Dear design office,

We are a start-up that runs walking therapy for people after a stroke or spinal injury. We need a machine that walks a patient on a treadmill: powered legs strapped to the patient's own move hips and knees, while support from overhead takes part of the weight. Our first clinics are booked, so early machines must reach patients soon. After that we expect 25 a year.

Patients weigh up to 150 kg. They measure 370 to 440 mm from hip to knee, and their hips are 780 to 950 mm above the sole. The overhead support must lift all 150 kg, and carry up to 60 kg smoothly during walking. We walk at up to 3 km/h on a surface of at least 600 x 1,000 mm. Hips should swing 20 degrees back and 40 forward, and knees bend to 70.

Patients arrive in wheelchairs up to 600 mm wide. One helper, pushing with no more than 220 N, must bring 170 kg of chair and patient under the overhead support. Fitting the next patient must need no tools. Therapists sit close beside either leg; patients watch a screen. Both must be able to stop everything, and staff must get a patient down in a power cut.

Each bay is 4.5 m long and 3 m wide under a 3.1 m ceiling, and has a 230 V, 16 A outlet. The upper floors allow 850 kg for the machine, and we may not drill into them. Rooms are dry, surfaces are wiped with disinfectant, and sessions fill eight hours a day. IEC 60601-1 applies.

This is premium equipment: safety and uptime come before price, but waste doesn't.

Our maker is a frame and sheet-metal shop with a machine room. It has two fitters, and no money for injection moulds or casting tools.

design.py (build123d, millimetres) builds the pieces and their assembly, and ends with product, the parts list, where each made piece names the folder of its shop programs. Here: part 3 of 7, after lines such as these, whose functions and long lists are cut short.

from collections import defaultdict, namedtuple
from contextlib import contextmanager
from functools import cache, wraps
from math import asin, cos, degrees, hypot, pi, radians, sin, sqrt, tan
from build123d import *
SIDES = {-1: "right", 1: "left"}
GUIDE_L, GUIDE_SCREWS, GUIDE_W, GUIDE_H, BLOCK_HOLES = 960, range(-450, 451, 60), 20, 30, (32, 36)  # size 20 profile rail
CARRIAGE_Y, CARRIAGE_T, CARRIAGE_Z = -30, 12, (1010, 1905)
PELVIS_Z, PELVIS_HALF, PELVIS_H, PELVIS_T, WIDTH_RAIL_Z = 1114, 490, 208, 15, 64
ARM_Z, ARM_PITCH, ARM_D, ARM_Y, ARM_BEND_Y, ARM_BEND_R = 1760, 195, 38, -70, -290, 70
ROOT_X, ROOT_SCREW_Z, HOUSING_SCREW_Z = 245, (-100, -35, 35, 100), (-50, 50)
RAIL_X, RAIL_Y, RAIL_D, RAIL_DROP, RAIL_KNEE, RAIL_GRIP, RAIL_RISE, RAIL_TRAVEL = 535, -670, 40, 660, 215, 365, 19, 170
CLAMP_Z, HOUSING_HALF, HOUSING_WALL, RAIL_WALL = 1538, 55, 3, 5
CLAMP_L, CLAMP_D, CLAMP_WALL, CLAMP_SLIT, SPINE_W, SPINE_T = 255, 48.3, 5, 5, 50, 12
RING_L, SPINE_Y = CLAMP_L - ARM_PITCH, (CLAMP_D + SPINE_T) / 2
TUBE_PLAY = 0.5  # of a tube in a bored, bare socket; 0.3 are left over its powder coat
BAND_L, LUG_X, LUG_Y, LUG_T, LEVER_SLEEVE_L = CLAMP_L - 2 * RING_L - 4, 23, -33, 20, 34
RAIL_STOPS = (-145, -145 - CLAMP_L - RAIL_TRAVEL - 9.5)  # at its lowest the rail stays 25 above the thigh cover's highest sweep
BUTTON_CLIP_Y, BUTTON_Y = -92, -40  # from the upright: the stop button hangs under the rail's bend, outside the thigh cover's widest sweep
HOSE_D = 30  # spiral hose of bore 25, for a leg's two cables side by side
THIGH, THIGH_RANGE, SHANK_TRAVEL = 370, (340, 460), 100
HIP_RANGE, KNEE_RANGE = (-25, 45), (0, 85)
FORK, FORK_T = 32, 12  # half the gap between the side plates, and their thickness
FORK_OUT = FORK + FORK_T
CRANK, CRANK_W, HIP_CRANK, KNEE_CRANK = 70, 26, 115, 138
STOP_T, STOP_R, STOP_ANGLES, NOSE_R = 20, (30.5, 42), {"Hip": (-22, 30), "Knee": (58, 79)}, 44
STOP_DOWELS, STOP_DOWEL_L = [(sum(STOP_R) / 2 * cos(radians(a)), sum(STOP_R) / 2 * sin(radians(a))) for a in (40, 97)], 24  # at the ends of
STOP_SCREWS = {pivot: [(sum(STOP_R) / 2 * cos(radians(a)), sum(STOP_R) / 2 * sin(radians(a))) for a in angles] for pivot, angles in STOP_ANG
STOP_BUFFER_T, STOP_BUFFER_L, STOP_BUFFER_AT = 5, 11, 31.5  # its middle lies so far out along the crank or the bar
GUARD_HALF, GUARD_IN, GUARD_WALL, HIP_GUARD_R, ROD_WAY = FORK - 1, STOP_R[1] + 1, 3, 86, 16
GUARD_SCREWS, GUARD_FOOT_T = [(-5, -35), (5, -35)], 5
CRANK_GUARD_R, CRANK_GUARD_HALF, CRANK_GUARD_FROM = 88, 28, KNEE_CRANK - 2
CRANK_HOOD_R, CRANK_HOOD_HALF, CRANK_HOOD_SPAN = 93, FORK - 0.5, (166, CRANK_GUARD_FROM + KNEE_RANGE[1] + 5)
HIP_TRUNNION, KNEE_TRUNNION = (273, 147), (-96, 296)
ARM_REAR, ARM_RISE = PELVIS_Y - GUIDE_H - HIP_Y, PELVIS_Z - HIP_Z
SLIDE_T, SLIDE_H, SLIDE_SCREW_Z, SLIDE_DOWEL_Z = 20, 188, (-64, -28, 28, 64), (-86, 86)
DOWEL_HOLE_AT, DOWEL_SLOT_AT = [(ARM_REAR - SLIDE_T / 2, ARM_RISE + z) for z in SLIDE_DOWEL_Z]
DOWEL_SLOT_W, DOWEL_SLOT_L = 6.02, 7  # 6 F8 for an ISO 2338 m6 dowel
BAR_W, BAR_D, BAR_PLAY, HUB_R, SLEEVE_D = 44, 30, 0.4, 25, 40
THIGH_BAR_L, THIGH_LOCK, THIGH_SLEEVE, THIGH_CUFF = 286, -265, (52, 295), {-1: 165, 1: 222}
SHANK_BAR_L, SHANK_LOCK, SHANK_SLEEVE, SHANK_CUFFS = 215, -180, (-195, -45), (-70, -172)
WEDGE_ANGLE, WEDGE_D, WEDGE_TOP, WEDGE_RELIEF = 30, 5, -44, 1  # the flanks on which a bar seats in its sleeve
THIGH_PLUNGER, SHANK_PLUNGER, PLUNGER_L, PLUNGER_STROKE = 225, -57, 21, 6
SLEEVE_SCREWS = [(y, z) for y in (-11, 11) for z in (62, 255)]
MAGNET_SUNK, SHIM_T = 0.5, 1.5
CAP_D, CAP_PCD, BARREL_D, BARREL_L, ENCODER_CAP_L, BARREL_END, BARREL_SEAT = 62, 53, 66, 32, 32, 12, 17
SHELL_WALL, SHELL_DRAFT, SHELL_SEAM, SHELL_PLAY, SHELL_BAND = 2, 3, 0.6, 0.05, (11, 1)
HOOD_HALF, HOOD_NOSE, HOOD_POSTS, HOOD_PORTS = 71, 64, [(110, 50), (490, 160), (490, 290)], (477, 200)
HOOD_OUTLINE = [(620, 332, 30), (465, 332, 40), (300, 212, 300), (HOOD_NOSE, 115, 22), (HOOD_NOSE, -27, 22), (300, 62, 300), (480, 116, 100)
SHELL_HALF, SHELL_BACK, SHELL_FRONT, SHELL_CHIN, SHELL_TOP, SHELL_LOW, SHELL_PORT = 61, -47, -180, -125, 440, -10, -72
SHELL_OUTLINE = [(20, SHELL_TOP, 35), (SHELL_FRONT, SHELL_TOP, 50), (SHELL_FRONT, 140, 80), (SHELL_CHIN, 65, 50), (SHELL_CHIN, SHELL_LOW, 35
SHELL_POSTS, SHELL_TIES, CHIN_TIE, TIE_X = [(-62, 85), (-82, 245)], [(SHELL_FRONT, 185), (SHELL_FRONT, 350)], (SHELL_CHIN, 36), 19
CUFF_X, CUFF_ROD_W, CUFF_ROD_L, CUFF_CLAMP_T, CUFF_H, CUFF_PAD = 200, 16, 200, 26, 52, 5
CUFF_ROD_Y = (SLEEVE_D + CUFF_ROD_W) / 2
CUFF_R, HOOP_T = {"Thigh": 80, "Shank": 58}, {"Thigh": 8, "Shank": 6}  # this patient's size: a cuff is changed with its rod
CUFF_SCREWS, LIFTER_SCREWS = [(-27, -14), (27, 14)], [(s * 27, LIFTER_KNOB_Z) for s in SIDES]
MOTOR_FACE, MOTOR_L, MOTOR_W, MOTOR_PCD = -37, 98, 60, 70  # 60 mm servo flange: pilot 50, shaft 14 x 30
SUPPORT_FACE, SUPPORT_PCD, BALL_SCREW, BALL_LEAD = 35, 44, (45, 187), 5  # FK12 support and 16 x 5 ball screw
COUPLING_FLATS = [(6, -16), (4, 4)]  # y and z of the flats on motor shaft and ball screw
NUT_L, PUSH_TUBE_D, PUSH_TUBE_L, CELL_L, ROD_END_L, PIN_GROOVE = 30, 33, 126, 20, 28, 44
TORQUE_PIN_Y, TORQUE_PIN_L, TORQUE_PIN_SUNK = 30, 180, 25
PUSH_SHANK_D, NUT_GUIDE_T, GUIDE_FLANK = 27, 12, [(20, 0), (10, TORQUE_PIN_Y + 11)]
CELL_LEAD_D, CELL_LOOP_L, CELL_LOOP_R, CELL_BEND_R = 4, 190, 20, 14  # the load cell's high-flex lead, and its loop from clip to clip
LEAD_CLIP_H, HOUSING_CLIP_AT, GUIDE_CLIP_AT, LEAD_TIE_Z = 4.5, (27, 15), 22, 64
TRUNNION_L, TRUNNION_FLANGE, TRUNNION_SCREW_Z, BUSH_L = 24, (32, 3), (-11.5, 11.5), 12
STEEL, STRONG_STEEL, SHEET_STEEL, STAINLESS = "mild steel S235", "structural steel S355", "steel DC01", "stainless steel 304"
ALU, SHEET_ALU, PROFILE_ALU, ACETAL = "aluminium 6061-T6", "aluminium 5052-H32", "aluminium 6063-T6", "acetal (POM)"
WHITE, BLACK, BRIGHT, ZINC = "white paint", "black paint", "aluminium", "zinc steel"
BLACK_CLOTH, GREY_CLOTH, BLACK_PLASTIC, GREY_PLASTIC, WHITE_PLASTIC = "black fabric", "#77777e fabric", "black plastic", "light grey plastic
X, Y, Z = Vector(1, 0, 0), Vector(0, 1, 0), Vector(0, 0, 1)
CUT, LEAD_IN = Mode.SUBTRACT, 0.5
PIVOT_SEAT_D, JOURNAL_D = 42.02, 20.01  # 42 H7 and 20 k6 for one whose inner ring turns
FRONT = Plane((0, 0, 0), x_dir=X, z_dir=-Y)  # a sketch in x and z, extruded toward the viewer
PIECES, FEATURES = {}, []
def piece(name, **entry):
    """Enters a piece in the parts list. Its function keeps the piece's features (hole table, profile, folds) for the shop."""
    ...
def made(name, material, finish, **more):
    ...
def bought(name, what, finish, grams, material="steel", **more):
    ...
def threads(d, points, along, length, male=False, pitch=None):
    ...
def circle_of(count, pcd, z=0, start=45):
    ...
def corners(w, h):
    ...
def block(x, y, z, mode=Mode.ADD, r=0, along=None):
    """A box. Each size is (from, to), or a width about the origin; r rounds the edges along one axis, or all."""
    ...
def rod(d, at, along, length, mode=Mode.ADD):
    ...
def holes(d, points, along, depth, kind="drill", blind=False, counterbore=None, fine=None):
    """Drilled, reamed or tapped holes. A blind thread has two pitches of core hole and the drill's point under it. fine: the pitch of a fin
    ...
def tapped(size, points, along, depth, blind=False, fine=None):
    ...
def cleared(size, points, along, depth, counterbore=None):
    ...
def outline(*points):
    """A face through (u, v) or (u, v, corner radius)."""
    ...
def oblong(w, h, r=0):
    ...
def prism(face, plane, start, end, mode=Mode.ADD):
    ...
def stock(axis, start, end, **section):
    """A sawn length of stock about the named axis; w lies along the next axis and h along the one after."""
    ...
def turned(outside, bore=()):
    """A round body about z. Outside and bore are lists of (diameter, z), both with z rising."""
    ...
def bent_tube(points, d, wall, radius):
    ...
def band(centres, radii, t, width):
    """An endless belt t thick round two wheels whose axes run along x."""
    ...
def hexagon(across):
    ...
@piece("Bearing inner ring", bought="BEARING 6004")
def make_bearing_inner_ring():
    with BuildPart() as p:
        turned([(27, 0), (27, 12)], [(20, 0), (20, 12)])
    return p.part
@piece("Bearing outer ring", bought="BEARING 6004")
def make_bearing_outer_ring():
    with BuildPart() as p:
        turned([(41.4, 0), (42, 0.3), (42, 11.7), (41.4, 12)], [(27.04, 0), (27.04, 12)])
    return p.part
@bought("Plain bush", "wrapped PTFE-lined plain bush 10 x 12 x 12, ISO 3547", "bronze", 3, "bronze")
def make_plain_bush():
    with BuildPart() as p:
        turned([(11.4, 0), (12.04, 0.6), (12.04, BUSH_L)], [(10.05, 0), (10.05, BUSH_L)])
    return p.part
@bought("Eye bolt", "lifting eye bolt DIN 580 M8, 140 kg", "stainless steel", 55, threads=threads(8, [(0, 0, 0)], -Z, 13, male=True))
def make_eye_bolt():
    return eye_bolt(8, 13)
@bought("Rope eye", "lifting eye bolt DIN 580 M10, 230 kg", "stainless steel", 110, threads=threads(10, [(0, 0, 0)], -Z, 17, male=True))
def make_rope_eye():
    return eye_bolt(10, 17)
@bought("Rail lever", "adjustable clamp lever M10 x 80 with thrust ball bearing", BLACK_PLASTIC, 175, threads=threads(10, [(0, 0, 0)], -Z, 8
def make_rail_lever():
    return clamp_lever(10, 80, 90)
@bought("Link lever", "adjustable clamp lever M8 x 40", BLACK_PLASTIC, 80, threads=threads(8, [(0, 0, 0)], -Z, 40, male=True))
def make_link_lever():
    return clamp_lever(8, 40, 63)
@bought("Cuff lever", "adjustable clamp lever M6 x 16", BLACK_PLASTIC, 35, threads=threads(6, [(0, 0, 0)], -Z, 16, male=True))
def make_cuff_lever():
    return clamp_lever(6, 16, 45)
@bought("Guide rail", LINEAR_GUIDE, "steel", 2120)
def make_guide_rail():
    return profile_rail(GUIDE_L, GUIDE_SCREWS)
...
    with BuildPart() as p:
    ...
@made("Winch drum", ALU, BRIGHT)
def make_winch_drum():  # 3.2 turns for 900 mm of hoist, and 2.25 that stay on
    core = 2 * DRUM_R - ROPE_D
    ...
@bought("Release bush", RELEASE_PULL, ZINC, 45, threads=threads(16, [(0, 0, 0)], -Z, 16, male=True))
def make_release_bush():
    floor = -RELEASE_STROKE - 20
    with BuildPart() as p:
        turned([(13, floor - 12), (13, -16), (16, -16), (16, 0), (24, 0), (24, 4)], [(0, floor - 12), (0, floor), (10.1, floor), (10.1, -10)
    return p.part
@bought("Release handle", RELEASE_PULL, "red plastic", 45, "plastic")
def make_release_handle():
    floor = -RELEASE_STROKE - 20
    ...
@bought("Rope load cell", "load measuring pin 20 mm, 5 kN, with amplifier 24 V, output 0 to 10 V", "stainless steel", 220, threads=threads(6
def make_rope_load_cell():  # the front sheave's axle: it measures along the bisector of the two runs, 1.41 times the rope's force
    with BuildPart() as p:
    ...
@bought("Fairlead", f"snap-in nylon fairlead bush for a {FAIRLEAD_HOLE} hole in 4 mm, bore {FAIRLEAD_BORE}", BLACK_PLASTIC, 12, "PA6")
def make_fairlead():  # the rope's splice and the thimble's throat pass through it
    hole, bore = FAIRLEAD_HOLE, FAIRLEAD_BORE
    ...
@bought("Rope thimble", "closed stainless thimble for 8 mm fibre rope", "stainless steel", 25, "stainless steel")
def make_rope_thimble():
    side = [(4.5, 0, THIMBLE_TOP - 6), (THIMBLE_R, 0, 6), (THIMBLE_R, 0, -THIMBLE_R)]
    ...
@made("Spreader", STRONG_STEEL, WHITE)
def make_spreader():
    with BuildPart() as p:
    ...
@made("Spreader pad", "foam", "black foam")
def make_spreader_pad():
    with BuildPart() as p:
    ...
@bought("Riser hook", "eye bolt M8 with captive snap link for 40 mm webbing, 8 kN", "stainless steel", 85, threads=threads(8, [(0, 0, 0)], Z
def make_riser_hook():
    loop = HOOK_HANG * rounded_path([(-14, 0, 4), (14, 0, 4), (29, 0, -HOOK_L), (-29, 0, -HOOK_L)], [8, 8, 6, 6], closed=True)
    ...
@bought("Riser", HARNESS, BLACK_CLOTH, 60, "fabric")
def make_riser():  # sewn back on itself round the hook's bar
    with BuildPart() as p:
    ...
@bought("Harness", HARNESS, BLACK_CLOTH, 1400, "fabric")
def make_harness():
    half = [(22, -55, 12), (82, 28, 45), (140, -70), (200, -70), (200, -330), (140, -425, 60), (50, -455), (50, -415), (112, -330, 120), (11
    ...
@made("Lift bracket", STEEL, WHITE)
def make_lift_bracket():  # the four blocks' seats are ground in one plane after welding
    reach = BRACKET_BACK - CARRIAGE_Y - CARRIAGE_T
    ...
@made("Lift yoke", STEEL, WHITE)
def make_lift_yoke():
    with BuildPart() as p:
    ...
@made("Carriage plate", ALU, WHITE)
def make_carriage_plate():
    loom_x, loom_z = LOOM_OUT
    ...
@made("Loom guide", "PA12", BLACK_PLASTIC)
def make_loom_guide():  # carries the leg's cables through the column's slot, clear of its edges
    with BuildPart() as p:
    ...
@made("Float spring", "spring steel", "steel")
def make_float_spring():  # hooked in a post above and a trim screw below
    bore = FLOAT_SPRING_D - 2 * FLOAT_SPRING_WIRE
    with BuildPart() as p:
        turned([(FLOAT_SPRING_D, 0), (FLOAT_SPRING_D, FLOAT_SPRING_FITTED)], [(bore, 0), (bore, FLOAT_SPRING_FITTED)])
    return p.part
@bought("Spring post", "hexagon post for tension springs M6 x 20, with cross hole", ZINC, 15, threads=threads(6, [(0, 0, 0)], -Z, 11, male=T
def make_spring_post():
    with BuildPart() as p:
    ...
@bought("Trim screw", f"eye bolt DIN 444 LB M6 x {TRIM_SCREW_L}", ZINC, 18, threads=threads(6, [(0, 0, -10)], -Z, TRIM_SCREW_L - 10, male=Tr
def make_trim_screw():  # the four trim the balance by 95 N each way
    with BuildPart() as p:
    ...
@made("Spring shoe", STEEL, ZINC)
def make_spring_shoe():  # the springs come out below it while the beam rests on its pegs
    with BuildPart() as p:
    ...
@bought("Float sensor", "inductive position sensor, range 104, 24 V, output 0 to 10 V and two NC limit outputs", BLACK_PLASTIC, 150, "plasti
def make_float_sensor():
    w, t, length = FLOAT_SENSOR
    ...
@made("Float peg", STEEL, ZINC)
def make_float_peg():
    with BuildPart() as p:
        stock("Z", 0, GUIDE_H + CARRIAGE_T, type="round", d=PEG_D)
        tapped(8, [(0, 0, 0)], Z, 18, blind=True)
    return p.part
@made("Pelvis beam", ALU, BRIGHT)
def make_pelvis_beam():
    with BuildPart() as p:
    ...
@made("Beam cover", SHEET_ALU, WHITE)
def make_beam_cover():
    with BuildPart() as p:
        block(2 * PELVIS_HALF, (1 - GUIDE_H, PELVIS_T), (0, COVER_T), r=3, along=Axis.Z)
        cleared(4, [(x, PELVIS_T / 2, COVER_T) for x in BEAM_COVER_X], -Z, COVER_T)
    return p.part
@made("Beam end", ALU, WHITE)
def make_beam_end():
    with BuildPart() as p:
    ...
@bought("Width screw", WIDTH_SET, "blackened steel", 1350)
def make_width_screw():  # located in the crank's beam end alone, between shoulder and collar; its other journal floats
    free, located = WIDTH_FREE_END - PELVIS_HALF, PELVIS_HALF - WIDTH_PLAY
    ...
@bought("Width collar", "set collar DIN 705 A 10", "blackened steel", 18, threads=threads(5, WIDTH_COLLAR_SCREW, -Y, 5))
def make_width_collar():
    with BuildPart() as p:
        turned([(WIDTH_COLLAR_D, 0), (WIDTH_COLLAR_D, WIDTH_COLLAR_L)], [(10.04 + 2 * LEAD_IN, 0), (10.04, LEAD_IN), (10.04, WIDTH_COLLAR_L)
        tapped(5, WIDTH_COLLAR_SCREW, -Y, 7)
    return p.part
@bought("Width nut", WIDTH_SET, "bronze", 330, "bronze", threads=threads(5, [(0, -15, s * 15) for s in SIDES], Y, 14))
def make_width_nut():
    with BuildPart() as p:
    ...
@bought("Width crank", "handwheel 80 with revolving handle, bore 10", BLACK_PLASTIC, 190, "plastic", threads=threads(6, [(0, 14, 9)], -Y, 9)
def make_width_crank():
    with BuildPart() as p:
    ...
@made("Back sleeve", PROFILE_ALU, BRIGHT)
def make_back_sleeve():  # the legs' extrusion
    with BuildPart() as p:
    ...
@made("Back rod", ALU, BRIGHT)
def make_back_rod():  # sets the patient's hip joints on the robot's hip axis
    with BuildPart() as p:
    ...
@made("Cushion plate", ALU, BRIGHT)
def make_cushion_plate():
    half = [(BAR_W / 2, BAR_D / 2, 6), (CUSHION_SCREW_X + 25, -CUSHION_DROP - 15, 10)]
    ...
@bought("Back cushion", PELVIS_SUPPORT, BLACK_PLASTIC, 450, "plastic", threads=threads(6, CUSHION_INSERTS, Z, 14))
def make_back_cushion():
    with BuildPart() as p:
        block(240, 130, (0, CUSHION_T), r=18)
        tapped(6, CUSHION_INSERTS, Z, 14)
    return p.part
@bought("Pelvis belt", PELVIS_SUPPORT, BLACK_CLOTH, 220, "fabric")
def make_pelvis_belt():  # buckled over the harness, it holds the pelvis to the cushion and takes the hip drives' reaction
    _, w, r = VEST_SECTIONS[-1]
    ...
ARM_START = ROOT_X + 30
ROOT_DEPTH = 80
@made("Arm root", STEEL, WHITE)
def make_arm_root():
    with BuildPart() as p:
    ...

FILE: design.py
def side_arm(side):
    reach, drop = side * (RAIL_X - ARM_START), ARM_Z - CLAMP_Z
    with BuildPart() as p:
        bent_tube([(0, 0, 0), (reach, 0, 0), (reach, ARM_BEND_Y - ARM_Y, 0), (reach, ARM_BEND_Y - ARM_Y - drop, -drop), (reach, RAIL_Y + SPINE_Y + SPINE_T / 2 - ARM_Y, -drop)], ARM_D, 5, ARM_BEND_R)
    return p.part


@made("Right side arm", STRONG_STEEL, WHITE)
def make_right_side_arm():
    return side_arm(-1)


@made("Left side arm", STRONG_STEEL, WHITE)
def make_left_side_arm():
    return side_arm(1)


@made("Clamp spine", STRONG_STEEL, WHITE)
def make_clamp_spine():
    with BuildPart() as p:
        stock("Z", -CLAMP_L / 2 + 5, CLAMP_L / 2 - 5, type="rect", w=SPINE_W, h=SPINE_T)
        for s in SIDES:
            tapped(4, [(s * SPINE_W / 2, 0, z) for z in HOUSING_SCREW_Z], X * -s, 10, blind=True)
    return p.part


@made("Rail guide", STRONG_STEEL, WHITE)
def make_rail_guide():  # bored in line with the clamp after welding
    with BuildPart() as p:
        stock("Z", -RING_L / 2, RING_L / 2, type="tube", d=CLAMP_D, wall=CLAMP_WALL)
        Cylinder((RAIL_D + TUBE_PLAY) / 2, RING_L, mode=CUT)
    return p.part


@made("Rail clamp", STRONG_STEEL, WHITE)
def make_rail_clamp():  # 100 N on the lever put 9 kN across the slit, which hold 150 Nm of swivel: 300 N at the grip
    with BuildPart() as p:
        stock("Z", -BAND_L / 2, BAND_L / 2, type="tube", d=CLAMP_D, wall=CLAMP_WALL)
        Cylinder((RAIL_D + TUBE_PLAY) / 2, BAND_L, mode=CUT)
        block(CLAMP_SLIT, (-CLAMP_D, 0), BAND_L, CUT)
    return p.part

def clamp_lug(hole):
    with BuildPart() as p:
        prism(outline((CLAMP_SLIT / 2, LUG_Y - LUG_T / 2), (LUG_X, LUG_Y - LUG_T / 2), (LUG_X, -16), (CLAMP_SLIT / 2, -16)), Plane.XY, -LUG_T / 2, LUG_T / 2)
        rod(CLAMP_D, (0, 0, -LUG_T / 2), Z, LUG_T, CUT)
        hole(10, [(LUG_X, LUG_Y, 0)], -X, LUG_X - CLAMP_SLIT / 2)
    return p.part


@made("Plain lug", STEEL, WHITE)
def make_plain_lug():
    return clamp_lug(cleared)


@made("Tapped lug", STEEL, WHITE)
def make_tapped_lug():
    return clamp_lug(tapped)


@made("Lever sleeve", STEEL, ZINC)
def make_lever_sleeve():
    with BuildPart() as p:
        stock("Z", 0, LEVER_SLEEVE_L, type="tube", d=18, wall=3.5)
    return p.part


@made("Arm housing", "PA12", WHITE)
def make_arm_housing():
    depth, half = 100, 152
    with BuildPart() as p:
        for inset, mode in ((0, Mode.ADD), (HOUSING_WALL, CUT)):
            block(2 * (HOUSING_HALF + 5 - inset), (inset - depth, 40), 2 * (half - inset), mode, 26 - inset)
        block(200, (0, 50), 400, CUT)
        for z in HOUSING_SCREW_Z:
            rod(16, (0, -ROOT_DEPTH, z), -Y, depth - ROOT_DEPTH - 1)
        for s in SIDES:
            block((20, 80), (ARM_Y - CARRIAGE_Y - 21, 30), (s * ARM_PITCH / 2 - 21, s * ARM_PITCH / 2 + 21), CUT, 20, Axis.X)
            block((-5, 45), (-32, 20), (s * (half - 10), s * (half + 10)), CUT, 14, Axis.Z)  # the hose leaves below
        cleared(4, [(0, -depth, z) for z in HOUSING_SCREW_Z], Y, depth - ROOT_DEPTH, (9, depth - ROOT_DEPTH - 4))
    return p.part


def clamp_housing(lever):
    with BuildPart() as p:
        for inset, mode in ((0, Mode.ADD), (HOUSING_WALL, CUT)):
            block(2 * (HOUSING_HALF - inset), (inset - 58, 82 - inset), 2 * (138 - inset), mode, 27 - inset)
        block((-100, 0.3), 300, 400, CUT)
        for z in HOUSING_SCREW_Z:
            rod(16, (SPINE_W / 2, SPINE_Y, z), X, HOUSING_HALF - SPINE_W / 2 - 1)
        rod(RAIL_D + 8, (0, 0, -150), Z, 300, CUT)
        for s in SIDES:
            rod(ARM_D + 3, (0, 50, s * ARM_PITCH / 2), Y, 50, CUT)
        cleared(4, [(HOUSING_HALF, SPINE_Y, z) for z in HOUSING_SCREW_Z], -X, HOUSING_HALF - SPINE_W / 2, (9, HOUSING_HALF - SPINE_W / 2 - 4))
        if lever:
            holes(21, [(HOUSING_HALF, LUG_Y, 0)], -X, 12)
    return p.part


@made("Outer clamp housing", "PA12", WHITE)
def make_outer_clamp_housing():
    return clamp_housing(True)


@made("Inner clamp housing", "PA12", WHITE)
def make_inner_clamp_housing():
    return clamp_housing(False)


GRIP_WAY = Vector(0, -cos(radians(RAIL_RISE)), sin(radians(RAIL_RISE)))
GRIP_END = Vector(0, -RAIL_KNEE, -RAIL_DROP) + GRIP_WAY * RAIL_GRIP


@made("Handrail", STRONG_STEEL, BLACK)
def make_handrail():
    with BuildPart() as p:
        bent_tube([(0, 0, 0), (0, 0, -RAIL_DROP), (0, -RAIL_KNEE, -RAIL_DROP), tuple(GRIP_END)], RAIL_D, RAIL_WALL, 75)
        tapped(5, [(0, RAIL_D / 2, z) for z in RAIL_STOPS], -Y, RAIL_WALL + 1)
    return p.part


def tube_plug(d, wall):
    rib = d - 2 * wall + 0.6
    with BuildPart() as p:
        turned([(rib - 3, -16), (rib, -14), (rib, 0), (d, 0), (d, 2), (d - 6, 5)], [(rib - 6, -16), (rib - 6, 0), (0, 0), (0, 5)])
    return p.part


@bought("Rail plug", "soft ribbed plug for tube 40 x 5", "black rubber", 10, "TPE")
def make_rail_plug():
    return tube_plug(RAIL_D, RAIL_WALL)


BUTTON_SCREWS = [(s * (RAIL_D / 2 + 7), 0, -1) for s in SIDES]


def saddle(heights):
    """One half of a split clamp round the rail; the halves stay 2 apart."""
    rod(RAIL_D + 8, (0, -15, 0), Y, 30)
    block(RAIL_D + 26, 30, (-13, 7), r=5, along=Axis.Z)
    block(100, 100, heights, Mode.INTERSECT)
    rod(RAIL_D, (0, -30, 0), Y, 60, CUT)


@bought("Stop button", "emergency stop mushroom button, two NC contacts 24 V, in a case with the saddle of a screwed tube clip 40", "#e0401e plastic", 180, "plastic", threads=threads(5, BUTTON_SCREWS, -Z, 12))
def make_stop_button():
    reach = BUTTON_Y - BUTTON_CLIP_Y
    with BuildPart() as button:
        turned([(30, -108), (56, -102), (64, -90), (64, -84), (28, -84), (28, -76), (52, -76), (52, -44), (30, -36)])
    with BuildPart() as p:
        saddle((-110, -1))
        block(28, (-14, reach + 14), (-44, -21), r=6, along=Axis.Z)
        add(Pos(0, reach, 0) * button.part)
        tapped(5, BUTTON_SCREWS, -Z, 12)
    return p.part


@bought("Button clamp", "cap of a screwed tube clip 40, for two M5 screws", BLACK, 30, "aluminium")
def make_button_clamp():  # 1.5 kN in each screw hold 20 Nm round the rail
    with BuildPart() as p:
        saddle((1, 30))
        cleared(5, [(x, y, 25) for x, y, _ in BUTTON_SCREWS], -Z, 24, (10, 18))
    return p.part


@bought("Hand pendant", "hand pendant, six keys, 24 V, on a coiled cord", GREY_PLASTIC, 180, "plastic")
def make_hand_pendant():
    with BuildPart() as p:
        prism(outline((-33, 0, 10), (-25, -100, 12), (25, -100, 12), (33, 0, 10)), FRONT, -11, 11)
        for x in (-12, 12):
            for z in (-25, -50, -75):
                rod(14, (x, -11, z), -Y, 1.5)
    return p.part


@bought("Lift pendant", "hand pendant, two keys, 24 V, on a cord", GREY_PLASTIC, 90, "plastic")
def make_lift_pendant():
    with BuildPart() as p:
        prism(outline((-14, 0, 10), (-28, -100, 18), (28, -100, 18), (14, 0, 10)), FRONT, -10, 10)
        for z in (-25, -75):
            rod(14, (0, -10, z), -Y, 1.5)
    return p.part


SOCKET_SCREWS = [(s * 10, ARM_REAR - SLIDE_T / 2 - HOOD_PORTS[0], 4) for s in SIDES]


@bought("Loom socket", "circular hybrid socket M32 on a foot, keyed, 8 x 40 A and 24 signal pins", BLACK_PLASTIC, 120, "plastic", threads=threads(32, [(0, 0, 16)], Z, 12, male=True, pitch=1.5))
def make_loom_socket():
    with BuildPart() as p:
        rod(32, (0, 0, -20), Z, 48)
        block(32, (0, ARM_REAR - HOOD_PORTS[0]), (0, 4))
        cleared(4, SOCKET_SCREWS, -Z, 4)
    return p.part


@bought("Loom plug", "circular hybrid plug M32 with coupling nut and hose gland, 8 x 40 A and 24 signal pins", BLACK_PLASTIC, 110, "plastic", threads=threads(32, [(0, 0, 16)], Z, 12, pitch=1.5))
def make_loom_plug():
    with BuildPart() as p:
        turned([(44, 16), (44, 22), (38, 23), (38, 32), (HOSE_D + 5, 35), (HOSE_D + 5, 46)], [(32, 16), (32, 28), (0, 28), (0, 46)])
    return p.part


# ---------------------------------------------------------------- Screw drive of hip and knee

JOINT_MOTOR = "brushless servo motor 48 V 400 W, 1.27 Nm, 3.8 Nm peak, 5000 rpm, 60 flange, encoder"
SUPPORT_UNIT = "ball screw support bearing FK12, angular contact pair with lock nut"
BALL_SET = "ball screw 16 x 5, ends machined for FK12, nut with M26x1.5 nose and wipers"
HOUSING_W = 2 * FORK - 0.4


@bought("Joint motor", JOINT_MOTOR, BLACK, 950)
def make_joint_motor():
    with BuildPart() as p:
        block(MOTOR_W, MOTOR_W, (-MOTOR_L, 0), r=3, along=Axis.Z)
        for x, y in corners(MOTOR_W, MOTOR_W):
            block((x - 11, x + 11), (y - 11, y + 11), (-MOTOR_L, -7), CUT, 5, Axis.Z)
        rod(49.98, (0, 0, 0), Z, 3)
        block(22, (0, MOTOR_W / 2 + 14), (-62, -36))  # socket for power and encoder
        rod(14.1, (0, 0, 3), -Z, 90, CUT)
        rod(31, (0, 0, -14), -Z, 52, CUT)
        cleared(5, circle_of(4, MOTOR_PCD), -Z, 7)
    return p.part


@bought("Joint rotor", JOINT_MOTOR, "steel", 350)
def make_joint_rotor():
    with BuildPart() as p:
        turned([(14, -87), (14, -65.9), (30, -65.9), (30, -14.1), (14, -14.1), (14, 29.5), (13, 30)])
        block(14, (COUPLING_FLATS[0][0], 8), (15, 30), CUT)
    return p.part


@bought("Coupling", "bellows coupling 30 x 32, bores 14 and 10, 5 Nm", BRIGHT, 50, "aluminium", threads=threads(4, [(0, 15, z) for _, z in COUPLING_FLATS], -Y, 8))
def make_coupling():
    with BuildPart() as p:
        turned([(30, -22), (30, -11), (25, -11), (25, -1), (30, -1), (30, 10)], [(14, -22), (14, -5.5), (10, -5.5), (10, 10)])
        tapped(4, [(0, 15, z) for _, z in COUPLING_FLATS], -Y, 11)
    return p.part


@made("Drive housing", ALU, BRIGHT)
def make_drive_housing():
    with BuildPart() as p:
        block(HOUSING_W, (-MOTOR_W / 2, TORQUE_PIN_Y + 10), (MOTOR_FACE, SUPPORT_FACE), r=3, along=Axis.Z)
        holes(36, [(0, 0, MOTOR_FACE)], Z, SUPPORT_FACE - MOTOR_FACE, "ream", counterbore=(50, 4))
        tapped(5, circle_of(4, MOTOR_PCD, MOTOR_FACE), Z, 12, blind=True)
        tapped(4, circle_of(4, SUPPORT_PCD, SUPPORT_FACE), -Z, 12, blind=True)
        holes(12, [(HOUSING_W / 2, 0, 0)], -X, HOUSING_W, "ream")  # for the trunnions' two bushes
        holes(10, [(0, TORQUE_PIN_Y, SUPPORT_FACE)], -Z, TORQUE_PIN_SUNK, "ream", blind=True)
        holes(10, [(0, TORQUE_PIN_Y + 10, COUPLING_FLATS[0][1])], -Y, 24)  # the key reaches the coupling here
    return p.part


@bought("Screw support", SUPPORT_UNIT, "blackened steel", 210)
def make_screw_support():
    with BuildPart() as p:
        turned([(35, -17), (35.98, -16.5), (35.98, 0), (54, 0), (54, 10)], [(19.1, -17), (19.1, -12), (22.1, -12), (22.1, 5), (19.1, 5), (19.1, 10)])
        block(44, 44, 60, Mode.INTERSECT)
        cleared(4, circle_of(4, SUPPORT_PCD, 10), -Z, 10, (8, 4))
    return p.part


@bought("Support rings", SUPPORT_UNIT, "steel", 50)
def make_support_rings():
    with BuildPart() as p:
        turned([(19, -24), (19, -11.97), (22, -11.97), (22, 4.97), (19, 4.97), (19, 10)], [(12, -24), (12, 10)])
    return p.part


@bought("Ball screw", BALL_SET, "steel", 240)
def make_ball_screw():
    with BuildPart() as p:
        turned([(9, -4), (10, -3.5), (10, 10), (12, 10), (12, BALL_SCREW[0]), (16, BALL_SCREW[0]), (16, BALL_SCREW[1] - 1), (14, BALL_SCREW[1])])
        block(10, (COUPLING_FLATS[1][0], 6), (-4, 9), CUT)
    return p.part


@bought("Ball nut", BALL_SET, "steel", 160, threads=threads(26, [(0, 0, 0)], Z, 12, male=True, pitch=1.5))
def make_ball_nut():
    with BuildPart() as p:
        turned([(32, -NUT_L), (32, 0), (26, 0), (26, 11), (24, 12)], [(16.06, -NUT_L), (16.06, 12)])
    return p.part


@made("Push tube", "aluminium 7075-T6", BRIGHT)
def make_push_tube():
    with BuildPart() as p:
        turned([(PUSH_TUBE_D + 0.04, 0), (PUSH_TUBE_D + 0.04, 24), (PUSH_SHANK_D, 30), (PUSH_SHANK_D, PUSH_TUBE_L - 2), (23, PUSH_TUBE_L)],
               [(26, 0), (26, 15), (24.5, 15), (24.5, 19), (18, 19), (18, PUSH_TUBE_L - 15), (0, PUSH_TUBE_L - 15), (0, PUSH_TUBE_L)])
        tapped(10, [(0, 0, PUSH_TUBE_L)], -Z, 15)
    return p.part


@made("Nut guide", ALU, BRIGHT)
def make_nut_guide():  # runs on the torque pin, so that none of the screw's torque reaches load cell or rod end
    (root, _), (nose, reach) = GUIDE_FLANK
    with BuildPart() as p:
        with BuildSketch():
            Circle(PUSH_TUBE_D / 2 + 5)
            add(outline((root, 0), (nose, reach, 10), (-nose, reach, 10), (-root, 0)))
        extrude(amount=NUT_GUIDE_T)
        holes(PUSH_TUBE_D, [(0, 0, NUT_GUIDE_T)], -Z, NUT_GUIDE_T, "ream")
        holes(12, [(0, TORQUE_PIN_Y, NUT_GUIDE_T)], -Z, NUT_GUIDE_T, "ream")
    return p.part


@bought("Torque pin", f"hardened and ground shaft 10 f7 x {TORQUE_PIN_L}", "chrome", 110)
def make_torque_pin():
    return plain_pin(9.97, TORQUE_PIN_L)


@bought("Rod load cell", "in-line load cell 3 kN, M10 stud and M8 socket, with built-in amplifier 24 V, output 0 to 10 V", "stainless steel", 55, threads=threads(10, [(0, 0, 0)], -Z, 14, male=True) + threads(8, [(0, 0, CELL_L)], -Z, 14))
def make_rod_load_cell():
    with BuildPart() as p:
        turned([(9, -14), (10, -13.5), (10, 0), (20, 0), (20, CELL_L - 2), (16, CELL_L)])
        tapped(8, [(0, 0, CELL_L)], -Z, 14)
    return p.part


LEAD_TIE_R = (PUSH_SHANK_D + CELL_LEAD_D) / 2


@bought("Lead clip", "self-adhesive cable clip 8 x 12 for a 4 mm lead", BLACK_PLASTIC, 0.5, "PA6")
def make_lead_clip():
    with BuildPart() as p:
        block(8, (-LEAD_CLIP_H, 3.5), 12)
        rod(CELL_LEAD_D, (0, 0, -6), Z, 12, CUT)
        block(2.5, (0, 4), 12, CUT)
    return p.part


@bought("Lead tie", "cable tie 140 x 3.6", BLACK_PLASTIC, 0.5, "PA6")
def make_lead_tie():
    with BuildPart() as p:
        band([(0, 0), (LEAD_TIE_R, 0)], [PUSH_SHANK_D / 2, CELL_LEAD_D / 2], 1, 3.6)
    return p.part


@bought("Rod end", "rod end bearing, bore 8, male M8, with lock nut", "steel", 40, threads=threads(8, [(0, 0, -ROD_END_L)], -Z, 12, male=True))
def make_rod_end():
    with BuildPart() as p:
        rod(24, (-4.5, 0, 0), X, 9)
        rod(12, (-6, 0, 0), X, 12)
        rod(8, (0, 0, -8), -Z, ROD_END_L + 4)
        prism(hexagon(13), Plane.XY, -ROD_END_L, 4 - ROD_END_L)
        rod(8.04, (-6, 0, 0), X, 12, CUT)
    return p.part


@bought("Crank pin", "hardened clevis pin 8 m6 x 47 with head and groove for DIN 6799", "steel", 21)
def make_crank_pin():
    with BuildPart() as p:
        turned([(11, -3), (12, -2.5), (12, 0), (8.01, 0), (8.01, PIN_GROOVE), (7, PIN_GROOVE), (7, PIN_GROOVE + 0.95), (8, PIN_GROOVE + 0.95), (8, 46.5), (7, 47)])
    return p.part


@piece("Pin clip", bought="DIN6799 7")
def make_pin_clip():
    with BuildPart() as p:
        turned([(14, 0), (14, 0.9)], [(7, 0), (7, 0.9)])
        block((0, 8), 6.1, (0, 0.9), CUT)
    return p.part


@made("Trunnion pin", "alloy steel 42CrMo4", "blackened steel")
def make_trunnion_pin():
    (d, t), pilot = TRUNNION_FLANGE, FORK_T - 0.5  # the shoulder's fillet stays clear of the bush
    with BuildPart() as p:
        turned([(9, -TRUNNION_L), (9.98, 1 - TRUNNION_L), (9.98, -pilot), (11.2, -pilot), (11.99, 0.4 - pilot), (11.99, 0), (d, 0), (d, t)])
        cleared(4, [(x, 0, t) for x in TRUNNION_SCREW_Z], -Z, t)
    return p.part


# ---------------------------------------------------------------- Legs

CAP_SCREWS = [(y, z) for y, z, _ in circle_of(3, CAP_PCD, start=90)]


def crank_pin(angle):
    return Vector(0, CRANK * cos(radians(angle)), CRANK * sin(radians(angle)))


def pivot_holes(trunnion, posts, stop_screws):
    """In a side plate: the seat of a 6004, its cap's screws, the trunnion's pilot and screws, the cover's spacers and the end stop."""
    holes(PIVOT_SEAT_D, [(FORK_T / 2, 0, 0)], -X, FORK_T, "ream")
    holes(12, [(FORK_T / 2, *trunnion)], -X, FORK_T, "ream")
    tapped(4, [(FORK_T / 2, y, z) for y, z in CAP_SCREWS + posts + [(trunnion[0], trunnion[1] + z) for z in TRUNNION_SCREW_Z]], -X, FORK_T)
    cleared(5, [(FORK_T / 2, y, z) for y, z in stop_screws], -X, FORK_T)


@made("Slide plate", ALU, BRIGHT)
def make_slide_plate():
    with BuildPart() as p:
        block(2 * FORK, (-SLIDE_T, 0), SLIDE_H)
        cleared(5, [(x, -SLIDE_T, s * WIDTH_RAIL_Z + z) for s in SIDES for z, x in corners(*BLOCK_HOLES)] + [(0, -SLIDE_T, s * 15) for s in SIDES], Y, SLIDE_T)
        for s in SIDES:
            tapped(6, [(s * FORK, -SLIDE_T / 2, z) for z in SLIDE_SCREW_Z], X * -s, 16, blind=True)
            holes(6, [(s * FORK, -SLIDE_T / 2, z) for z in SLIDE_DOWEL_Z], X * -s, 8, "ream", blind=True)
        tapped(4, [(x, -SLIDE_T / 2, SLIDE_H / 2) for x, _, _ in SOCKET_SCREWS], -Z, 10, blind=True)
    return p.part


@made("Hip plate", ALU, WHITE)
def make_hip_plate():
    low, top = ARM_RISE - SLIDE_H / 2, ARM_RISE + SLIDE_H / 2
    with BuildPart() as p:
        with BuildSketch(Plane.YZ):
            Circle(NOSE_R)
            add(outline((12, -32), (300, 76, 200), (480, low, 60), (ARM_REAR, low, 3), (ARM_REAR, top, 3), (475, top, 30), (300, 195, 200), (70, 60, 60), (-16, 30)))
            add(outline((135, 42, 10), (235, 80, 10), (235, 132, 10), (135, 82, 10)), mode=CUT)
            add(outline((315, 108, 12), (460, 152, 12), (460, 272, 12), (315, 172, 12)), mode=CUT)
        extrude(amount=FORK_T / 2, both=True)
        pivot_holes(HIP_TRUNNION, HOOD_POSTS, STOP_SCREWS["Hip"])
        cleared(6, [(FORK_T / 2, ARM_REAR - SLIDE_T / 2, ARM_RISE + z) for z in SLIDE_SCREW_Z], -X, FORK_T)
        holes(6, [(FORK_T / 2, *DOWEL_HOLE_AT)], -X, FORK_T, "ream")
        with BuildSketch(Plane.YZ), Locations(DOWEL_SLOT_AT):  # the lower dowel locates the plate, the upper one only clocks it
            SlotOverall(DOWEL_SLOT_L, DOWEL_SLOT_W, rotation=90)
        extrude(amount=FORK_T / 2, both=True, mode=CUT)
        chamfer(p.edges(Select.LAST).group_by(Axis.X)[-1], LEAD_IN)
    return p.part


THIGH_SLOT = tuple(length + THIGH_LOCK for length in THIGH_RANGE)
SHANK_SLOT = (SHANK_LOCK, SHANK_LOCK + SHANK_TRAVEL)


def lock_slot(ends):
    """The clamp lever's M8 stud runs in this slot, whose ends are the link's stops."""
    with BuildSketch(Plane.YZ) as slot, Locations((0, sum(ends) / 2)):
        SlotOverall(ends[1] - ends[0] + 8, 9, rotation=90)
    extrude(slot.sketch, FORK_OUT, both=True, mode=CUT)


@made("Thigh plate", ALU, BRIGHT)
def make_thigh_plate():
    (y, z), top = KNEE_TRUNNION, THIGH_RANGE[0] - NOSE_R - 26  # a finger's room under the hip plate
    with BuildPart() as p:
        with BuildSketch(Plane.YZ):
            Circle(NOSE_R)
            add(outline((20, 0), (20, top, 6), (-45, top, 10), (y + 20, z + 17, 15), (y - 19, z + 21, 16), (-78, 75, 30), (-30, 14)))
            add(outline((-26, 105, 10), (-26, 245, 10), (-66, 245, 10), (-72, 215, 10), (-62, 105, 10)), mode=CUT)
        extrude(amount=FORK_T / 2, both=True)
        lock_slot(THIGH_SLOT)
        pivot_holes(KNEE_TRUNNION, SHELL_POSTS, STOP_SCREWS["Knee"])
        holes(6, [(FORK_T / 2, y, z) for y, z in STOP_DOWELS], -X, FORK_T, "ream")  # in line with the knee stop's, so that both dowels bear
        cleared(6, [(FORK_T / 2, y, z) for y, z in SLEEVE_SCREWS], -X, FORK_T)
        tapped(8, [(FORK_T / 2, 0, THIGH_PLUNGER)], -X, FORK_T)
    return p.part


BAR_HALF, BAR_BACK, FORK_SLOT, TICK_PITCH = (BAR_W - BAR_PLAY) / 2, (BAR_D - BAR_PLAY) / 2, 12.2, 10
WEDGE_SLOPE, BORE_HALF = tan(radians(WEDGE_ANGLE)), BAR_HALF + WEDGE_RELIEF
WEDGE_APEX = (BAR_HALF - WEDGE_D / WEDGE_SLOPE - 1, BAR_BACK + WEDGE_SLOPE)  # on the flank's line, 1 past the bar's back
HIP_FORK_FLOOR, KNEE_FORK_FLOOR = 48, -28


def ticks(first, travel):
    return [first - step for step in range(0, travel + 1, TICK_PITCH)]


THIGH_TICKS = ticks(THIGH_SLEEVE[1] - THIGH_RANGE[0], THIGH_RANGE[1] - THIGH_RANGE[0])
SHANK_TICKS = ticks(SHANK_SLEEVE[1], SHANK_TRAVEL)


# The lever draws a bar sideways into the 60 degree vee of its sleeve, which closes the play in the walking plane. With 3 kN on the stud
# the bar stays seated up to 180 Nm at the thigh and 300 Nm at the shank. An index plunger holds the length at each tick of the scale.
def wedge_flanks(start, end):
    """Bevels a bar's four long edges; each bevel runs out in a cone at the end."""
    (x, y), height = WEDGE_APEX, 12
    for a, b in corners(2, 2):
        prism(outline((a * x, b * y), *[(a * (x + height), b * y + s * height * WEDGE_SLOPE) for s in SIDES]), Plane.XY, start, end, CUT)
        add(Solid.make_cone(height * WEDGE_SLOPE, 0, height, Plane((a * (x + height), b * y, end), x_dir=Y * b, z_dir=X * -a)), mode=CUT)


def link_bar(length, lock, angle, fork, scale, index, guards):
    """The inner half of a telescopic link, in one with its hub and forked crank. index: from a tick to its hole; guards: 1 behind, -1 in front."""
    pin, half = crank_pin(angle), (BAR_D - BAR_PLAY) / 2
    with BuildPart() as p:
        with BuildSketch(Plane.YZ) as side:
            Circle(HUB_R)
            add(outline((-half, 0), (-half, -length, 3), (half, -length, 3), (half, 0)))
            with Locations((pin.Y / 2, pin.Z / 2)):
                SlotCenterToCenter(CRANK, CRANK_W, rotation=angle)
            fillet([v for v in side.vertices() if abs(hypot(v.X, v.Y) - HUB_R) < 0.01 and abs(v.Y) > 0.01], 9)
        extrude(amount=BAR_HALF, both=True)
        block(FORK_SLOT, *fork, CUT, 5, Axis.Y)
        wedge_flanks(-length, WEDGE_TOP)
        for z in scale:
            block(BAR_W, (half - 0.3, BAR_D), (z - 0.5, z + 0.5), CUT)
        holes(25, [(BAR_HALF, 0, 0)], -X, 2 * BAR_HALF, "ream")
        holes(8, [pin + X * BAR_HALF], -X, 2 * BAR_HALF, "ream")
        tapped(8, [(BAR_HALF, 0, lock)], -X, 2 * BAR_HALF)
        cleared(6, [(0, HUB_R, 0)], -Y, 14, (11, 7))
        for s in SIDES:
            holes(5.2, [(s * BAR_HALF, 0, z + index) for z in scale], X * -s, PLUNGER_STROKE, blind=True)
        for s in guards:
            tapped(4, [(x, s * half, z) for x, z in GUARD_SCREWS], Y * -s, 9, blind=True)
    return p.part


@made("Thigh bar", ALU, BRIGHT)
def make_thigh_bar():
    return link_bar(THIGH_BAR_L, THIGH_LOCK, HIP_CRANK, (100, (HIP_FORK_FLOOR, 100)), THIGH_TICKS, THIGH_PLUNGER - THIGH_SLEEVE[1], [1])


@made("Shank bar", ALU, BRIGHT)
def make_shank_bar():  # 70 mm stay in the sleeve at full length, with the stud in their middle
    return link_bar(SHANK_BAR_L, SHANK_LOCK, KNEE_CRANK, ((-100, KNEE_FORK_FLOOR), (0, 100)), SHANK_TICKS, SHANK_PLUNGER - SHANK_SLEEVE[1], SIDES)


def sleeve_stock(ends):
    """An extrusion whose bore has a vee at each side, half the play off the bar's flanks."""
    x, y = WEDGE_APEX[0] + BAR_PLAY / 2 / sin(radians(WEDGE_ANGLE)), WEDGE_APEX[1]
    flank = [(BORE_HALF, y - (BORE_HALF - x) * WEDGE_SLOPE), (x + (y - BAR_D / 2) / WEDGE_SLOPE, BAR_D / 2)]
    half = flank + [(-u, v) for u, v in flank[::-1]]
    stock("Z", *ends, type="polygon", outline=[corners(2 * FORK, SLEEVE_D)[k] for k in (0, 2, 3, 1)], holes=[half + [(-u, -v) for u, v in half]])


@made("Thigh sleeve", PROFILE_ALU, BRIGHT)
def make_thigh_sleeve():
    with BuildPart() as p:
        sleeve_stock(THIGH_SLEEVE)
        lock_slot(THIGH_SLOT)
        for s in SIDES:
            tapped(6, [(s * FORK, y, z) for y, z in SLEEVE_SCREWS], X * -s, FORK - BORE_HALF + 9)
            cleared(8, [(s * FORK, 0, THIGH_PLUNGER)], X * -s, FORK - BORE_HALF)
        tapped(5, [(x, SLEEVE_D / 2, cuff + z) for cuff in THIGH_CUFF.values() for x, z in CUFF_SCREWS], -Y, 11, blind=True)
    return p.part


@made("Shank sleeve", PROFILE_ALU, BRIGHT)
def make_shank_sleeve():
    with BuildPart() as p:
        sleeve_stock(SHANK_SLEEVE)
        lock_slot(SHANK_SLOT)
        for s in SIDES:
            tapped(8, [(s * FORK, 0, SHANK_PLUNGER)], X * -s, FORK - BORE_HALF)
        tapped(5, [(x, SLEEVE_D / 2, cuff + z) for cuff in SHANK_CUFFS for x, z in CUFF_SCREWS], -Y, 11, blind=True)
        tapped(5, [(x, -SLEEVE_D / 2, z) for x, z in LIFTER_SCREWS], Y, 10, blind=True)
    return p.part


INDEX_PLUNGER = f"index plunger M8 with knob, hardened pin 5, stroke {PLUNGER_STROKE}, spring return"


@bought("Plunger body", INDEX_PLUNGER, "blackened steel", 8, threads=threads(8, [(0, 0, 0)], -Z, PLUNGER_L, male=True))
def make_plunger_body():
    with BuildPart() as p:
        turned([(7, -PLUNGER_L), (8, 0.5 - PLUNGER_L), (8, 0)])
        prism(hexagon(10), Plane.XY, 0, 6)
        rod(5.06, (0, 0, 6), -Z, PLUNGER_L + 6, CUT)
        rod(6.3, (0, 0, 4), -Z, PLUNGER_STROKE + 3, CUT)
    return p.part


@bought("Plunger knob", INDEX_PLUNGER, BLACK_PLASTIC, 9)
def make_plunger_knob():
    tip, collar = 0.5 - PLUNGER_L - PLUNGER_STROKE, 1 - PLUNGER_STROKE
    with BuildPart() as p:
        turned([(4, tip), (5, tip + 0.5), (5, collar), (6.2, collar), (6.2, collar + 3), (5, collar + 3), (5, 6.5), (10, 6.5), (10, 13), (18, 16), (18, 20), (13, 22)])
    return p.part


# Each flank (angle, offset) is a side of the crank or of the bar at one end of the range.
STOP_FLANKS = {"Hip": [(HIP_CRANK - HIP_RANGE[1], -CRANK_W / 2), (-90 - HIP_RANGE[0], BAR_BACK)],
               "Knee": [(KNEE_CRANK + KNEE_RANGE[0], -CRANK_W / 2), (KNEE_RANGE[1] - 90, BAR_BACK)]}


def end_stop(flanks, screws, dowels=()):
    """A ring sector in the fork, round the hub, that stands a buffer's thickness back from each flank."""
    runs = (200, HUB_R - STOP_BUFFER_T), (HUB_R - STOP_BUFFER_T, 200)
    sides = [tuple(Vector(along, offset + s * STOP_BUFFER_T).rotate(Axis.Z, angle))[:2] for s, (angle, offset), run in zip(SIDES, flanks, runs) for along in run]
    with BuildPart() as p:
        with BuildSketch(Plane.YZ):
            Circle(STOP_R[1])
            Circle(STOP_R[0], mode=CUT)
            add(outline(*sides), mode=Mode.INTERSECT)
        extrude(amount=STOP_T / 2, both=True)
        tapped(5, [(STOP_T / 2, y, z) for y, z in screws], -X, STOP_T)
        if dowels:
            holes(6, [(STOP_T / 2, y, z) for y, z in dowels], -X, STOP_T, "ream")
    return p.part


@made("Hip stop", ALU, BRIGHT)
def make_hip_stop():
    return end_stop(STOP_FLANKS["Hip"], STOP_SCREWS["Hip"])


@made("Knee stop", ALU, BRIGHT)
def make_knee_stop():
    return end_stop(STOP_FLANKS["Knee"], STOP_SCREWS["Knee"], STOP_DOWELS)


@bought("Stop dowel", f"hardened dowel pin 6 m6 x {STOP_DOWEL_L}, ISO 8734", "steel", 5)
def make_stop_dowel():  # two hold a knee stop without its screws; the nearer one bears 5 kN, 178 MPa
    return plain_pin(6, STOP_DOWEL_L)


@made("Stop buffer", "rubber", "black rubber")  # polyurethane sheet, 95 Shore A
def make_stop_buffer():  # catches a leg that coasts on with its drives cut
    with BuildPart() as p:
        block(STOP_T, STOP_BUFFER_L, STOP_BUFFER_T)
    return p.part


GUARD_TOE = SHANK_SLEEVE[1] + 1


def guard_foot():
    """Opens a guard's drum round the stops, and adds the foot that lies between them on the bar's back."""
    rod(2 * GUARD_IN, (-FORK, 0, 0), X, 2 * FORK, CUT)
    block(2 * (FORK - STOP_T - 1), (BAR_BACK, BAR_BACK + GUARD_FOOT_T), (GUARD_TOE, GUARD_TOE + 15))
    cleared(4, [(x, HIP_GUARD_R, z) for x, z in GUARD_SCREWS], -Y, HIP_GUARD_R - BAR_BACK, (8, HIP_GUARD_R - BAR_BACK - GUARD_FOOT_T))


@made("Hip guard", "PA12", WHITE_PLASTIC)
def make_hip_guard():  # turns with the thigh into the hood's nose, and fills the fork behind the crank
    flank = [tuple(Vector(along, -CRANK_W / 2 - 0.3).rotate(Axis.Z, HIP_CRANK))[:2] for along in (0, 120)]
    sector = outline(*flank, (120, 120), (120, -108), (SLEEVE_D / 2 + 1, GUARD_TOE), (BAR_BACK, GUARD_TOE), (BAR_BACK, 0))
    rod_way = lambda more: Rot(0, 0, -8) * Pos(0, GUARD_IN + 51.5 - more) * oblong(300, 100)
    with BuildPart() as hollow:
        prism(Face(sector.outer_wire().offset_2d(-GUARD_WALL)), Plane.YZ, GUARD_WALL - GUARD_HALF, GUARD_HALF - GUARD_WALL)
        rod(2 * (HIP_GUARD_R - GUARD_WALL), (-FORK, 0, 0), X, 2 * FORK, Mode.INTERSECT)
        prism(rod_way(GUARD_WALL), Plane.YZ, -ROD_WAY - GUARD_WALL, ROD_WAY + GUARD_WALL, CUT)
    with BuildPart() as p:
        prism(sector, Plane.YZ, -GUARD_HALF, GUARD_HALF)
        rod(2 * HIP_GUARD_R, (-FORK, 0, 0), X, 2 * FORK, Mode.INTERSECT)
        prism(rod_way(0), Plane.YZ, -ROD_WAY, ROD_WAY, CUT)
        add(hollow.part, mode=CUT)
        holes(11, [(0, HIP_GUARD_R, 0)], -Y, 2 * GUARD_WALL)  # for the shaft's cross screw
        guard_foot()
    return p.part


@made("Knee guard", "PA12", GREY_PLASTIC)
def make_knee_guard():  # turns with the shank, over the gap between bar and stop
    with BuildPart() as p:
        prism(outline((BAR_BACK, 10), (60, 42), (60, GUARD_TOE), (BAR_BACK, GUARD_TOE)), Plane.YZ, -GUARD_HALF, GUARD_HALF)
        rod(2 * (GUARD_IN + GUARD_WALL), (-FORK, 0, 0), X, 2 * FORK, Mode.INTERSECT)
        guard_foot()
    return p.part


@made("Pivot shaft", STAINLESS, "stainless steel")
def make_pivot_shaft():  # not magnetic, with a recess that centres the encoder's magnet
    end = lambda shoulder: [(24.97, shoulder), (JOURNAL_D, shoulder), (JOURNAL_D, shoulder + 11.5), (19, shoulder + 12)]
    with BuildPart() as p:
        turned([(d, -z) for d, z in end(FORK - SHIM_T)[::-1]] + end(FORK),
               [(0, SHIM_T - FORK_OUT), (0, FORK_OUT - MAGNET_SUNK), (6.1, FORK_OUT - MAGNET_SUNK), (6.1, FORK_OUT)])
        tapped(6, [(0, 12.5, 0)], -Y, 25)
    return p.part


@bought("Bearing shim", "shim rings DIN 988 30 x 42, stacked at assembly to leave 0.05 of end play", "steel", 8)
def make_bearing_shim():  # takes up what plates and extrusion stray
    with BuildPart() as p:
        turned([(41.8, 0), (41.8, SHIM_T)], [(30, 0), (30, SHIM_T)])
    return p.part


@made("Bearing cap", STAINLESS, "stainless steel")
def make_bearing_cap():
    with BuildPart() as p:
        rod(CAP_D, (0, 0, 0), X, 3)
        holes(36, [(3, 0, 0)], -X, 3)
        cleared(4, [(3, y, z) for y, z in CAP_SCREWS], -X, 3)
    return p.part


@bought("Joint encoder", "absolute magnetic on-axis encoder, 14 bit, 5 V, flange 62", BRIGHT, 45, "aluminium")
def make_joint_encoder():
    with BuildPart() as p:
        rod(CAP_D, (0, 0, 0), X, 3)
        rod(40, (0, 0, 0), X, 13)
        rod(36, (0, 0, 0), X, 4.5, CUT)
        cleared(4, [(3, y, z) for y, z in CAP_SCREWS], -X, 3)
    return p.part


@piece("Encoder magnet", bought="MAGNET 6x3")
def make_encoder_magnet():  # magnetised across its diameter
    with BuildPart() as p:
        rod(6, (0, 0, 0), Z, 3)
    return p.part


def barrel(length, lead=False):
    with BuildPart() as p:
        turned([(BARREL_D, 0), (BARREL_D, length - 2), (BARREL_D - 4, length)], [(42, 0), (42, length - BARREL_END), (0, length - BARREL_END), (0, length)])
        cleared(4, circle_of(3, CAP_PCD, length, 90), -Z, length, (8, length - BARREL_SEAT))
        if lead:
            holes(8, [(0, -BARREL_D / 2, 12)], Y, 13)  # the encoder's lead
    return p.part


@made("Hip barrel", ACETAL, WHITE_PLASTIC)
def make_hip_barrel():
    return barrel(BARREL_L)


@made("Encoder cap", ACETAL, WHITE_PLASTIC)
def make_encoder_cap():
    return barrel(ENCODER_CAP_L, lead=True)


def drafted(points, side, inset, skirt, height):
    face, less = outline(*points), inset - skirt * tan(radians(SHELL_DRAFT))
    seam = Plane.YZ.offset(-side * skirt) * (Face(face.outer_wire().offset_2d(-less)) if less else face)
    extrude(seam if seam.normal_at().X * side > 0 else -seam, height + skirt, taper=SHELL_DRAFT)


def shell_body(points, half, edge, side, inset, skirt):
    """One half of a formed cover as a solid: the side view, drawn out from the seam with draft and a round edge. skirt runs on past the seam."""
    with BuildPart() as p:
        drafted(points, side, inset, skirt, half - inset)
        fillet(p.faces().sort_by(Axis.X)[-1 if side > 0 else 0].edges(), edge - inset)
    return p.part


def hood_body(side, inset=0, skirt=0):
    return shell_body(HOOD_OUTLINE, HOOD_HALF, 16, side, inset, skirt)

def thigh_cover_body(side, inset=0, skirt=0):
    """With the raised band that runs down the seam."""
    body, (width, proud) = shell_body(SHELL_OUTLINE, SHELL_HALF, 26, side, inset, skirt), SHELL_BAND
    with BuildPart() as p:
        drafted(SHELL_OUTLINE, side, inset - proud, skirt, width)
        extrude(p.faces().sort_by(Axis.X)[-1 if side > 0 else 0], 5, taper=20)
        add(body)
    return p.part


# Notches in the seam: half width, y and z spans
HOOD_NOTCHES = [(17, (HOOD_PORTS[0] - 17, HOOD_PORTS[0] + 17), (310, 345)), (13, (HOOD_PORTS[1] - 15, HOOD_PORTS[1] + 15), (5, 45)),
                (FORK_OUT + 7, (HOOD_NOSE - 10, HIP_GUARD_R + 3), (-40, 62)), (ROD_WAY, (HOOD_NOSE - 10, HOOD_NOSE + 16), (50, 113))]
SHELL_NOTCHES = [(12, (SHELL_PORT - 13, SHELL_PORT + 13), (SHELL_TOP - 15, SHELL_TOP + 15)), (FORK, (-CRANK_HOOD_R - 1, -30), (SHELL_LOW - 15, SHELL_LOW + 15))]


def hip_hood(side):
    with BuildPart() as p:
        add(hood_body(side))
        add(hood_body(side, SHELL_WALL), mode=CUT)
        block((side * SHELL_SEAM / 2, side * 100), (0, ARM_REAR - 5), 1000, Mode.INTERSECT)
        for half, y, z in HOOD_NOTCHES:
            block(2 * half, y, z, CUT)
        cleared(4, [(side * HOOD_HALF, y, z) for y, z in HOOD_POSTS], X * -side, SHELL_WALL)
    return p.part


@made("Hip hood right half", "ABS", WHITE_PLASTIC)
def make_hip_hood_right_half():
    return hip_hood(-1)


@made("Hip hood left half", "ABS", WHITE_PLASTIC)
def make_hip_hood_left_half():
    return hip_hood(1)


def tie_screw(side, y=0, z=0, under=0):
    """Where a seam screw meets the cover's drafted front (or lies under it), and the way out."""
    out = (-Y).rotate(Axis.Z, side * SHELL_DRAFT)
    return Vector(side * TIE_X, y + TIE_X * tan(radians(SHELL_DRAFT)), z) - out * under, out


def thigh_cover(side):
    with BuildPart() as p:
        add(thigh_cover_body(side))
        add(thigh_cover_body(side, SHELL_WALL), mode=CUT)
        block((side * SHELL_SEAM / 2, side * 100), (-300, SHELL_BACK), 1000, Mode.INTERSECT)
        for half, y, z in SHELL_NOTCHES:
            block(2 * half, y, z, CUT)
        cleared(4, [(side * SHELL_HALF, y, z) for y, z in SHELL_POSTS], X * -side, SHELL_WALL)
        holes(3.2, [tie_screw(side, *at, -0.1)[0] for at in (*SHELL_TIES, CHIN_TIE)], -tie_screw(side)[1], SHELL_WALL + 0.2)
    return p.part


@made("Thigh cover right half", "ABS", WHITE_PLASTIC)
def make_thigh_cover_right_half():
    return thigh_cover(-1)


@made("Thigh cover left half", "ABS", WHITE_PLASTIC)
def make_thigh_cover_left_half():
    return thigh_cover(1)


@piece("Cover bumper", bought="FOOT 20x6")
def make_cover_bumper():
    with BuildPart() as p:
        turned([(16, -6), (20, -4), (20, 0)])
    return p.part


@bought("Conduit gland", "split gland for corrugated conduit 18, groove 24 x 4", BLACK_PLASTIC, 8, "PA6")
def make_conduit_gland():
    with BuildPart() as p:
        turned([(28, -4.8), (28, -3.4), (23.8, -3.4), (23.8, 1.1), (32, 1.1), (32, 4), (24, 6), (24, 16)], [(18.4, -4.8), (18.4, 16)])
    return p.part


def tie_block(y, z):
    """Lies behind the cover's seam, and takes a screw through each half."""
    nose, lean = y + SHELL_WALL / cos(radians(SHELL_DRAFT)), 26 * tan(radians(SHELL_DRAFT))
    prism(outline((0, nose), (26, nose + lean), (26, y + 12), (-26, y + 12), (-26, nose + lean)), Plane.XY, z - 7, z + 7)
    for s in SIDES:
        at, out = tie_screw(s, y, z)
        holes(2.3, [at], -out, 12)


@made("Seam tie", "PA12", WHITE_PLASTIC)
def make_seam_tie():
    with BuildPart() as p:
        tie_block(0, 0)
    return p.part


def drum(r, half, start, end, mode=Mode.ADD):
    """A sector of a cylinder about x, between two angles from y."""
    add(Solid.make_cylinder(r, 2 * half, Plane((-half, 0, 0), x_dir=Y.rotate(Axis.X, start), z_dir=X), end - start), mode=mode)


# Guard and hood are concentric with the knee and overlap in all of its range: the crank stays shut in, and the gap between them is never over 2 mm.
@made("Crank guard", "PA12", GREY_PLASTIC)
def make_crank_guard():  # turns with the shank
    r, half, back = CRANK_GUARD_R, CRANK_GUARD_HALF, -SLEEVE_D / 2 - 1
    with BuildPart() as p:
        drum(r, half, CRANK_GUARD_FROM, 270)
        rod(2 * (r - GUARD_WALL), (2 - half, 0, 0), X, 2 * half - 4, CUT)
        block(2 * FORK, (back, r), 2 * r, CUT)
        block(2 * half, (back - GUARD_WALL, back), (-r, GUARD_TOE + 15))
        block(2 * (FORK - STOP_T - 1), (-r, -BAR_BACK), (GUARD_TOE, GUARD_TOE + 15))
        rod(2 * r, (-FORK, 0, 0), X, 2 * FORK, Mode.INTERSECT)
        cleared(4, [(x, -r, z) for x, z in GUARD_SCREWS], Y, r - BAR_BACK, (7.6, r - BAR_BACK - GUARD_FOOT_T))
    return p.part


@made("Crank hood", "PA12", GREY_PLASTIC)
def make_crank_hood():  # hangs from the thigh cover, between the side plates
    r, half, (y, z) = CRANK_HOOD_R, CRANK_HOOD_HALF, CHIN_TIE
    with BuildPart() as p:
        drum(r, half, *CRANK_HOOD_SPAN)
        prism(outline((2 - r, -4), (2 - r, 16), (y + 11, z + 7), (y + 6, z - 7)), Plane.YZ, -15, 15)
        rod(2 * (r - GUARD_WALL), (-CRANK_GUARD_HALF - 1, 0, 0), X, 2 * CRANK_GUARD_HALF + 2, CUT)
        rod(2 * (NOSE_R - 8), (-FORK, 0, 0), X, 2 * FORK, CUT)
        tie_block(y, z)
    return p.part


@made("Cuff clamp", ALU, BRIGHT)
def make_cuff_clamp():  # its channel keys the square rod, and the lever presses the rod on the link
    with BuildPart() as p:
        block(2 * FORK + 2, (0, CUFF_CLAMP_T), 42, r=4, along=Axis.Y)
        block(100, (0, CUFF_ROD_W + 0.2), CUFF_ROD_W + 0.2, CUT)
        cleared(5, [(x, CUFF_CLAMP_T, z) for x, z in CUFF_SCREWS], -Y, CUFF_CLAMP_T)
        tapped(6, [(0, CUFF_CLAMP_T, 0)], -Y, 10)
    return p.part

def cuff_rod(kind):
    """Bright square bar, 250 MPa at the hip's peak torque. Its mitred end lies on the hoop. With the lever slackened it pulls out of its clamp, cuff and all."""
    mitre = degrees(asin(CUFF_ROD_Y / (CUFF_R[kind] + HOOP_T[kind])))
    with BuildPart() as p:
        stock("X", -10, CUFF_ROD_L, type="rect", w=CUFF_ROD_W, h=CUFF_ROD_W)
        split(bisect_by=Plane((0, 0, 0), z_dir=X.rotate(Axis.Z, mitre)))
    FEATURES[-1]["stock"].update({"from": 0, "start": {"mitre": -mitre}})
    return p.part
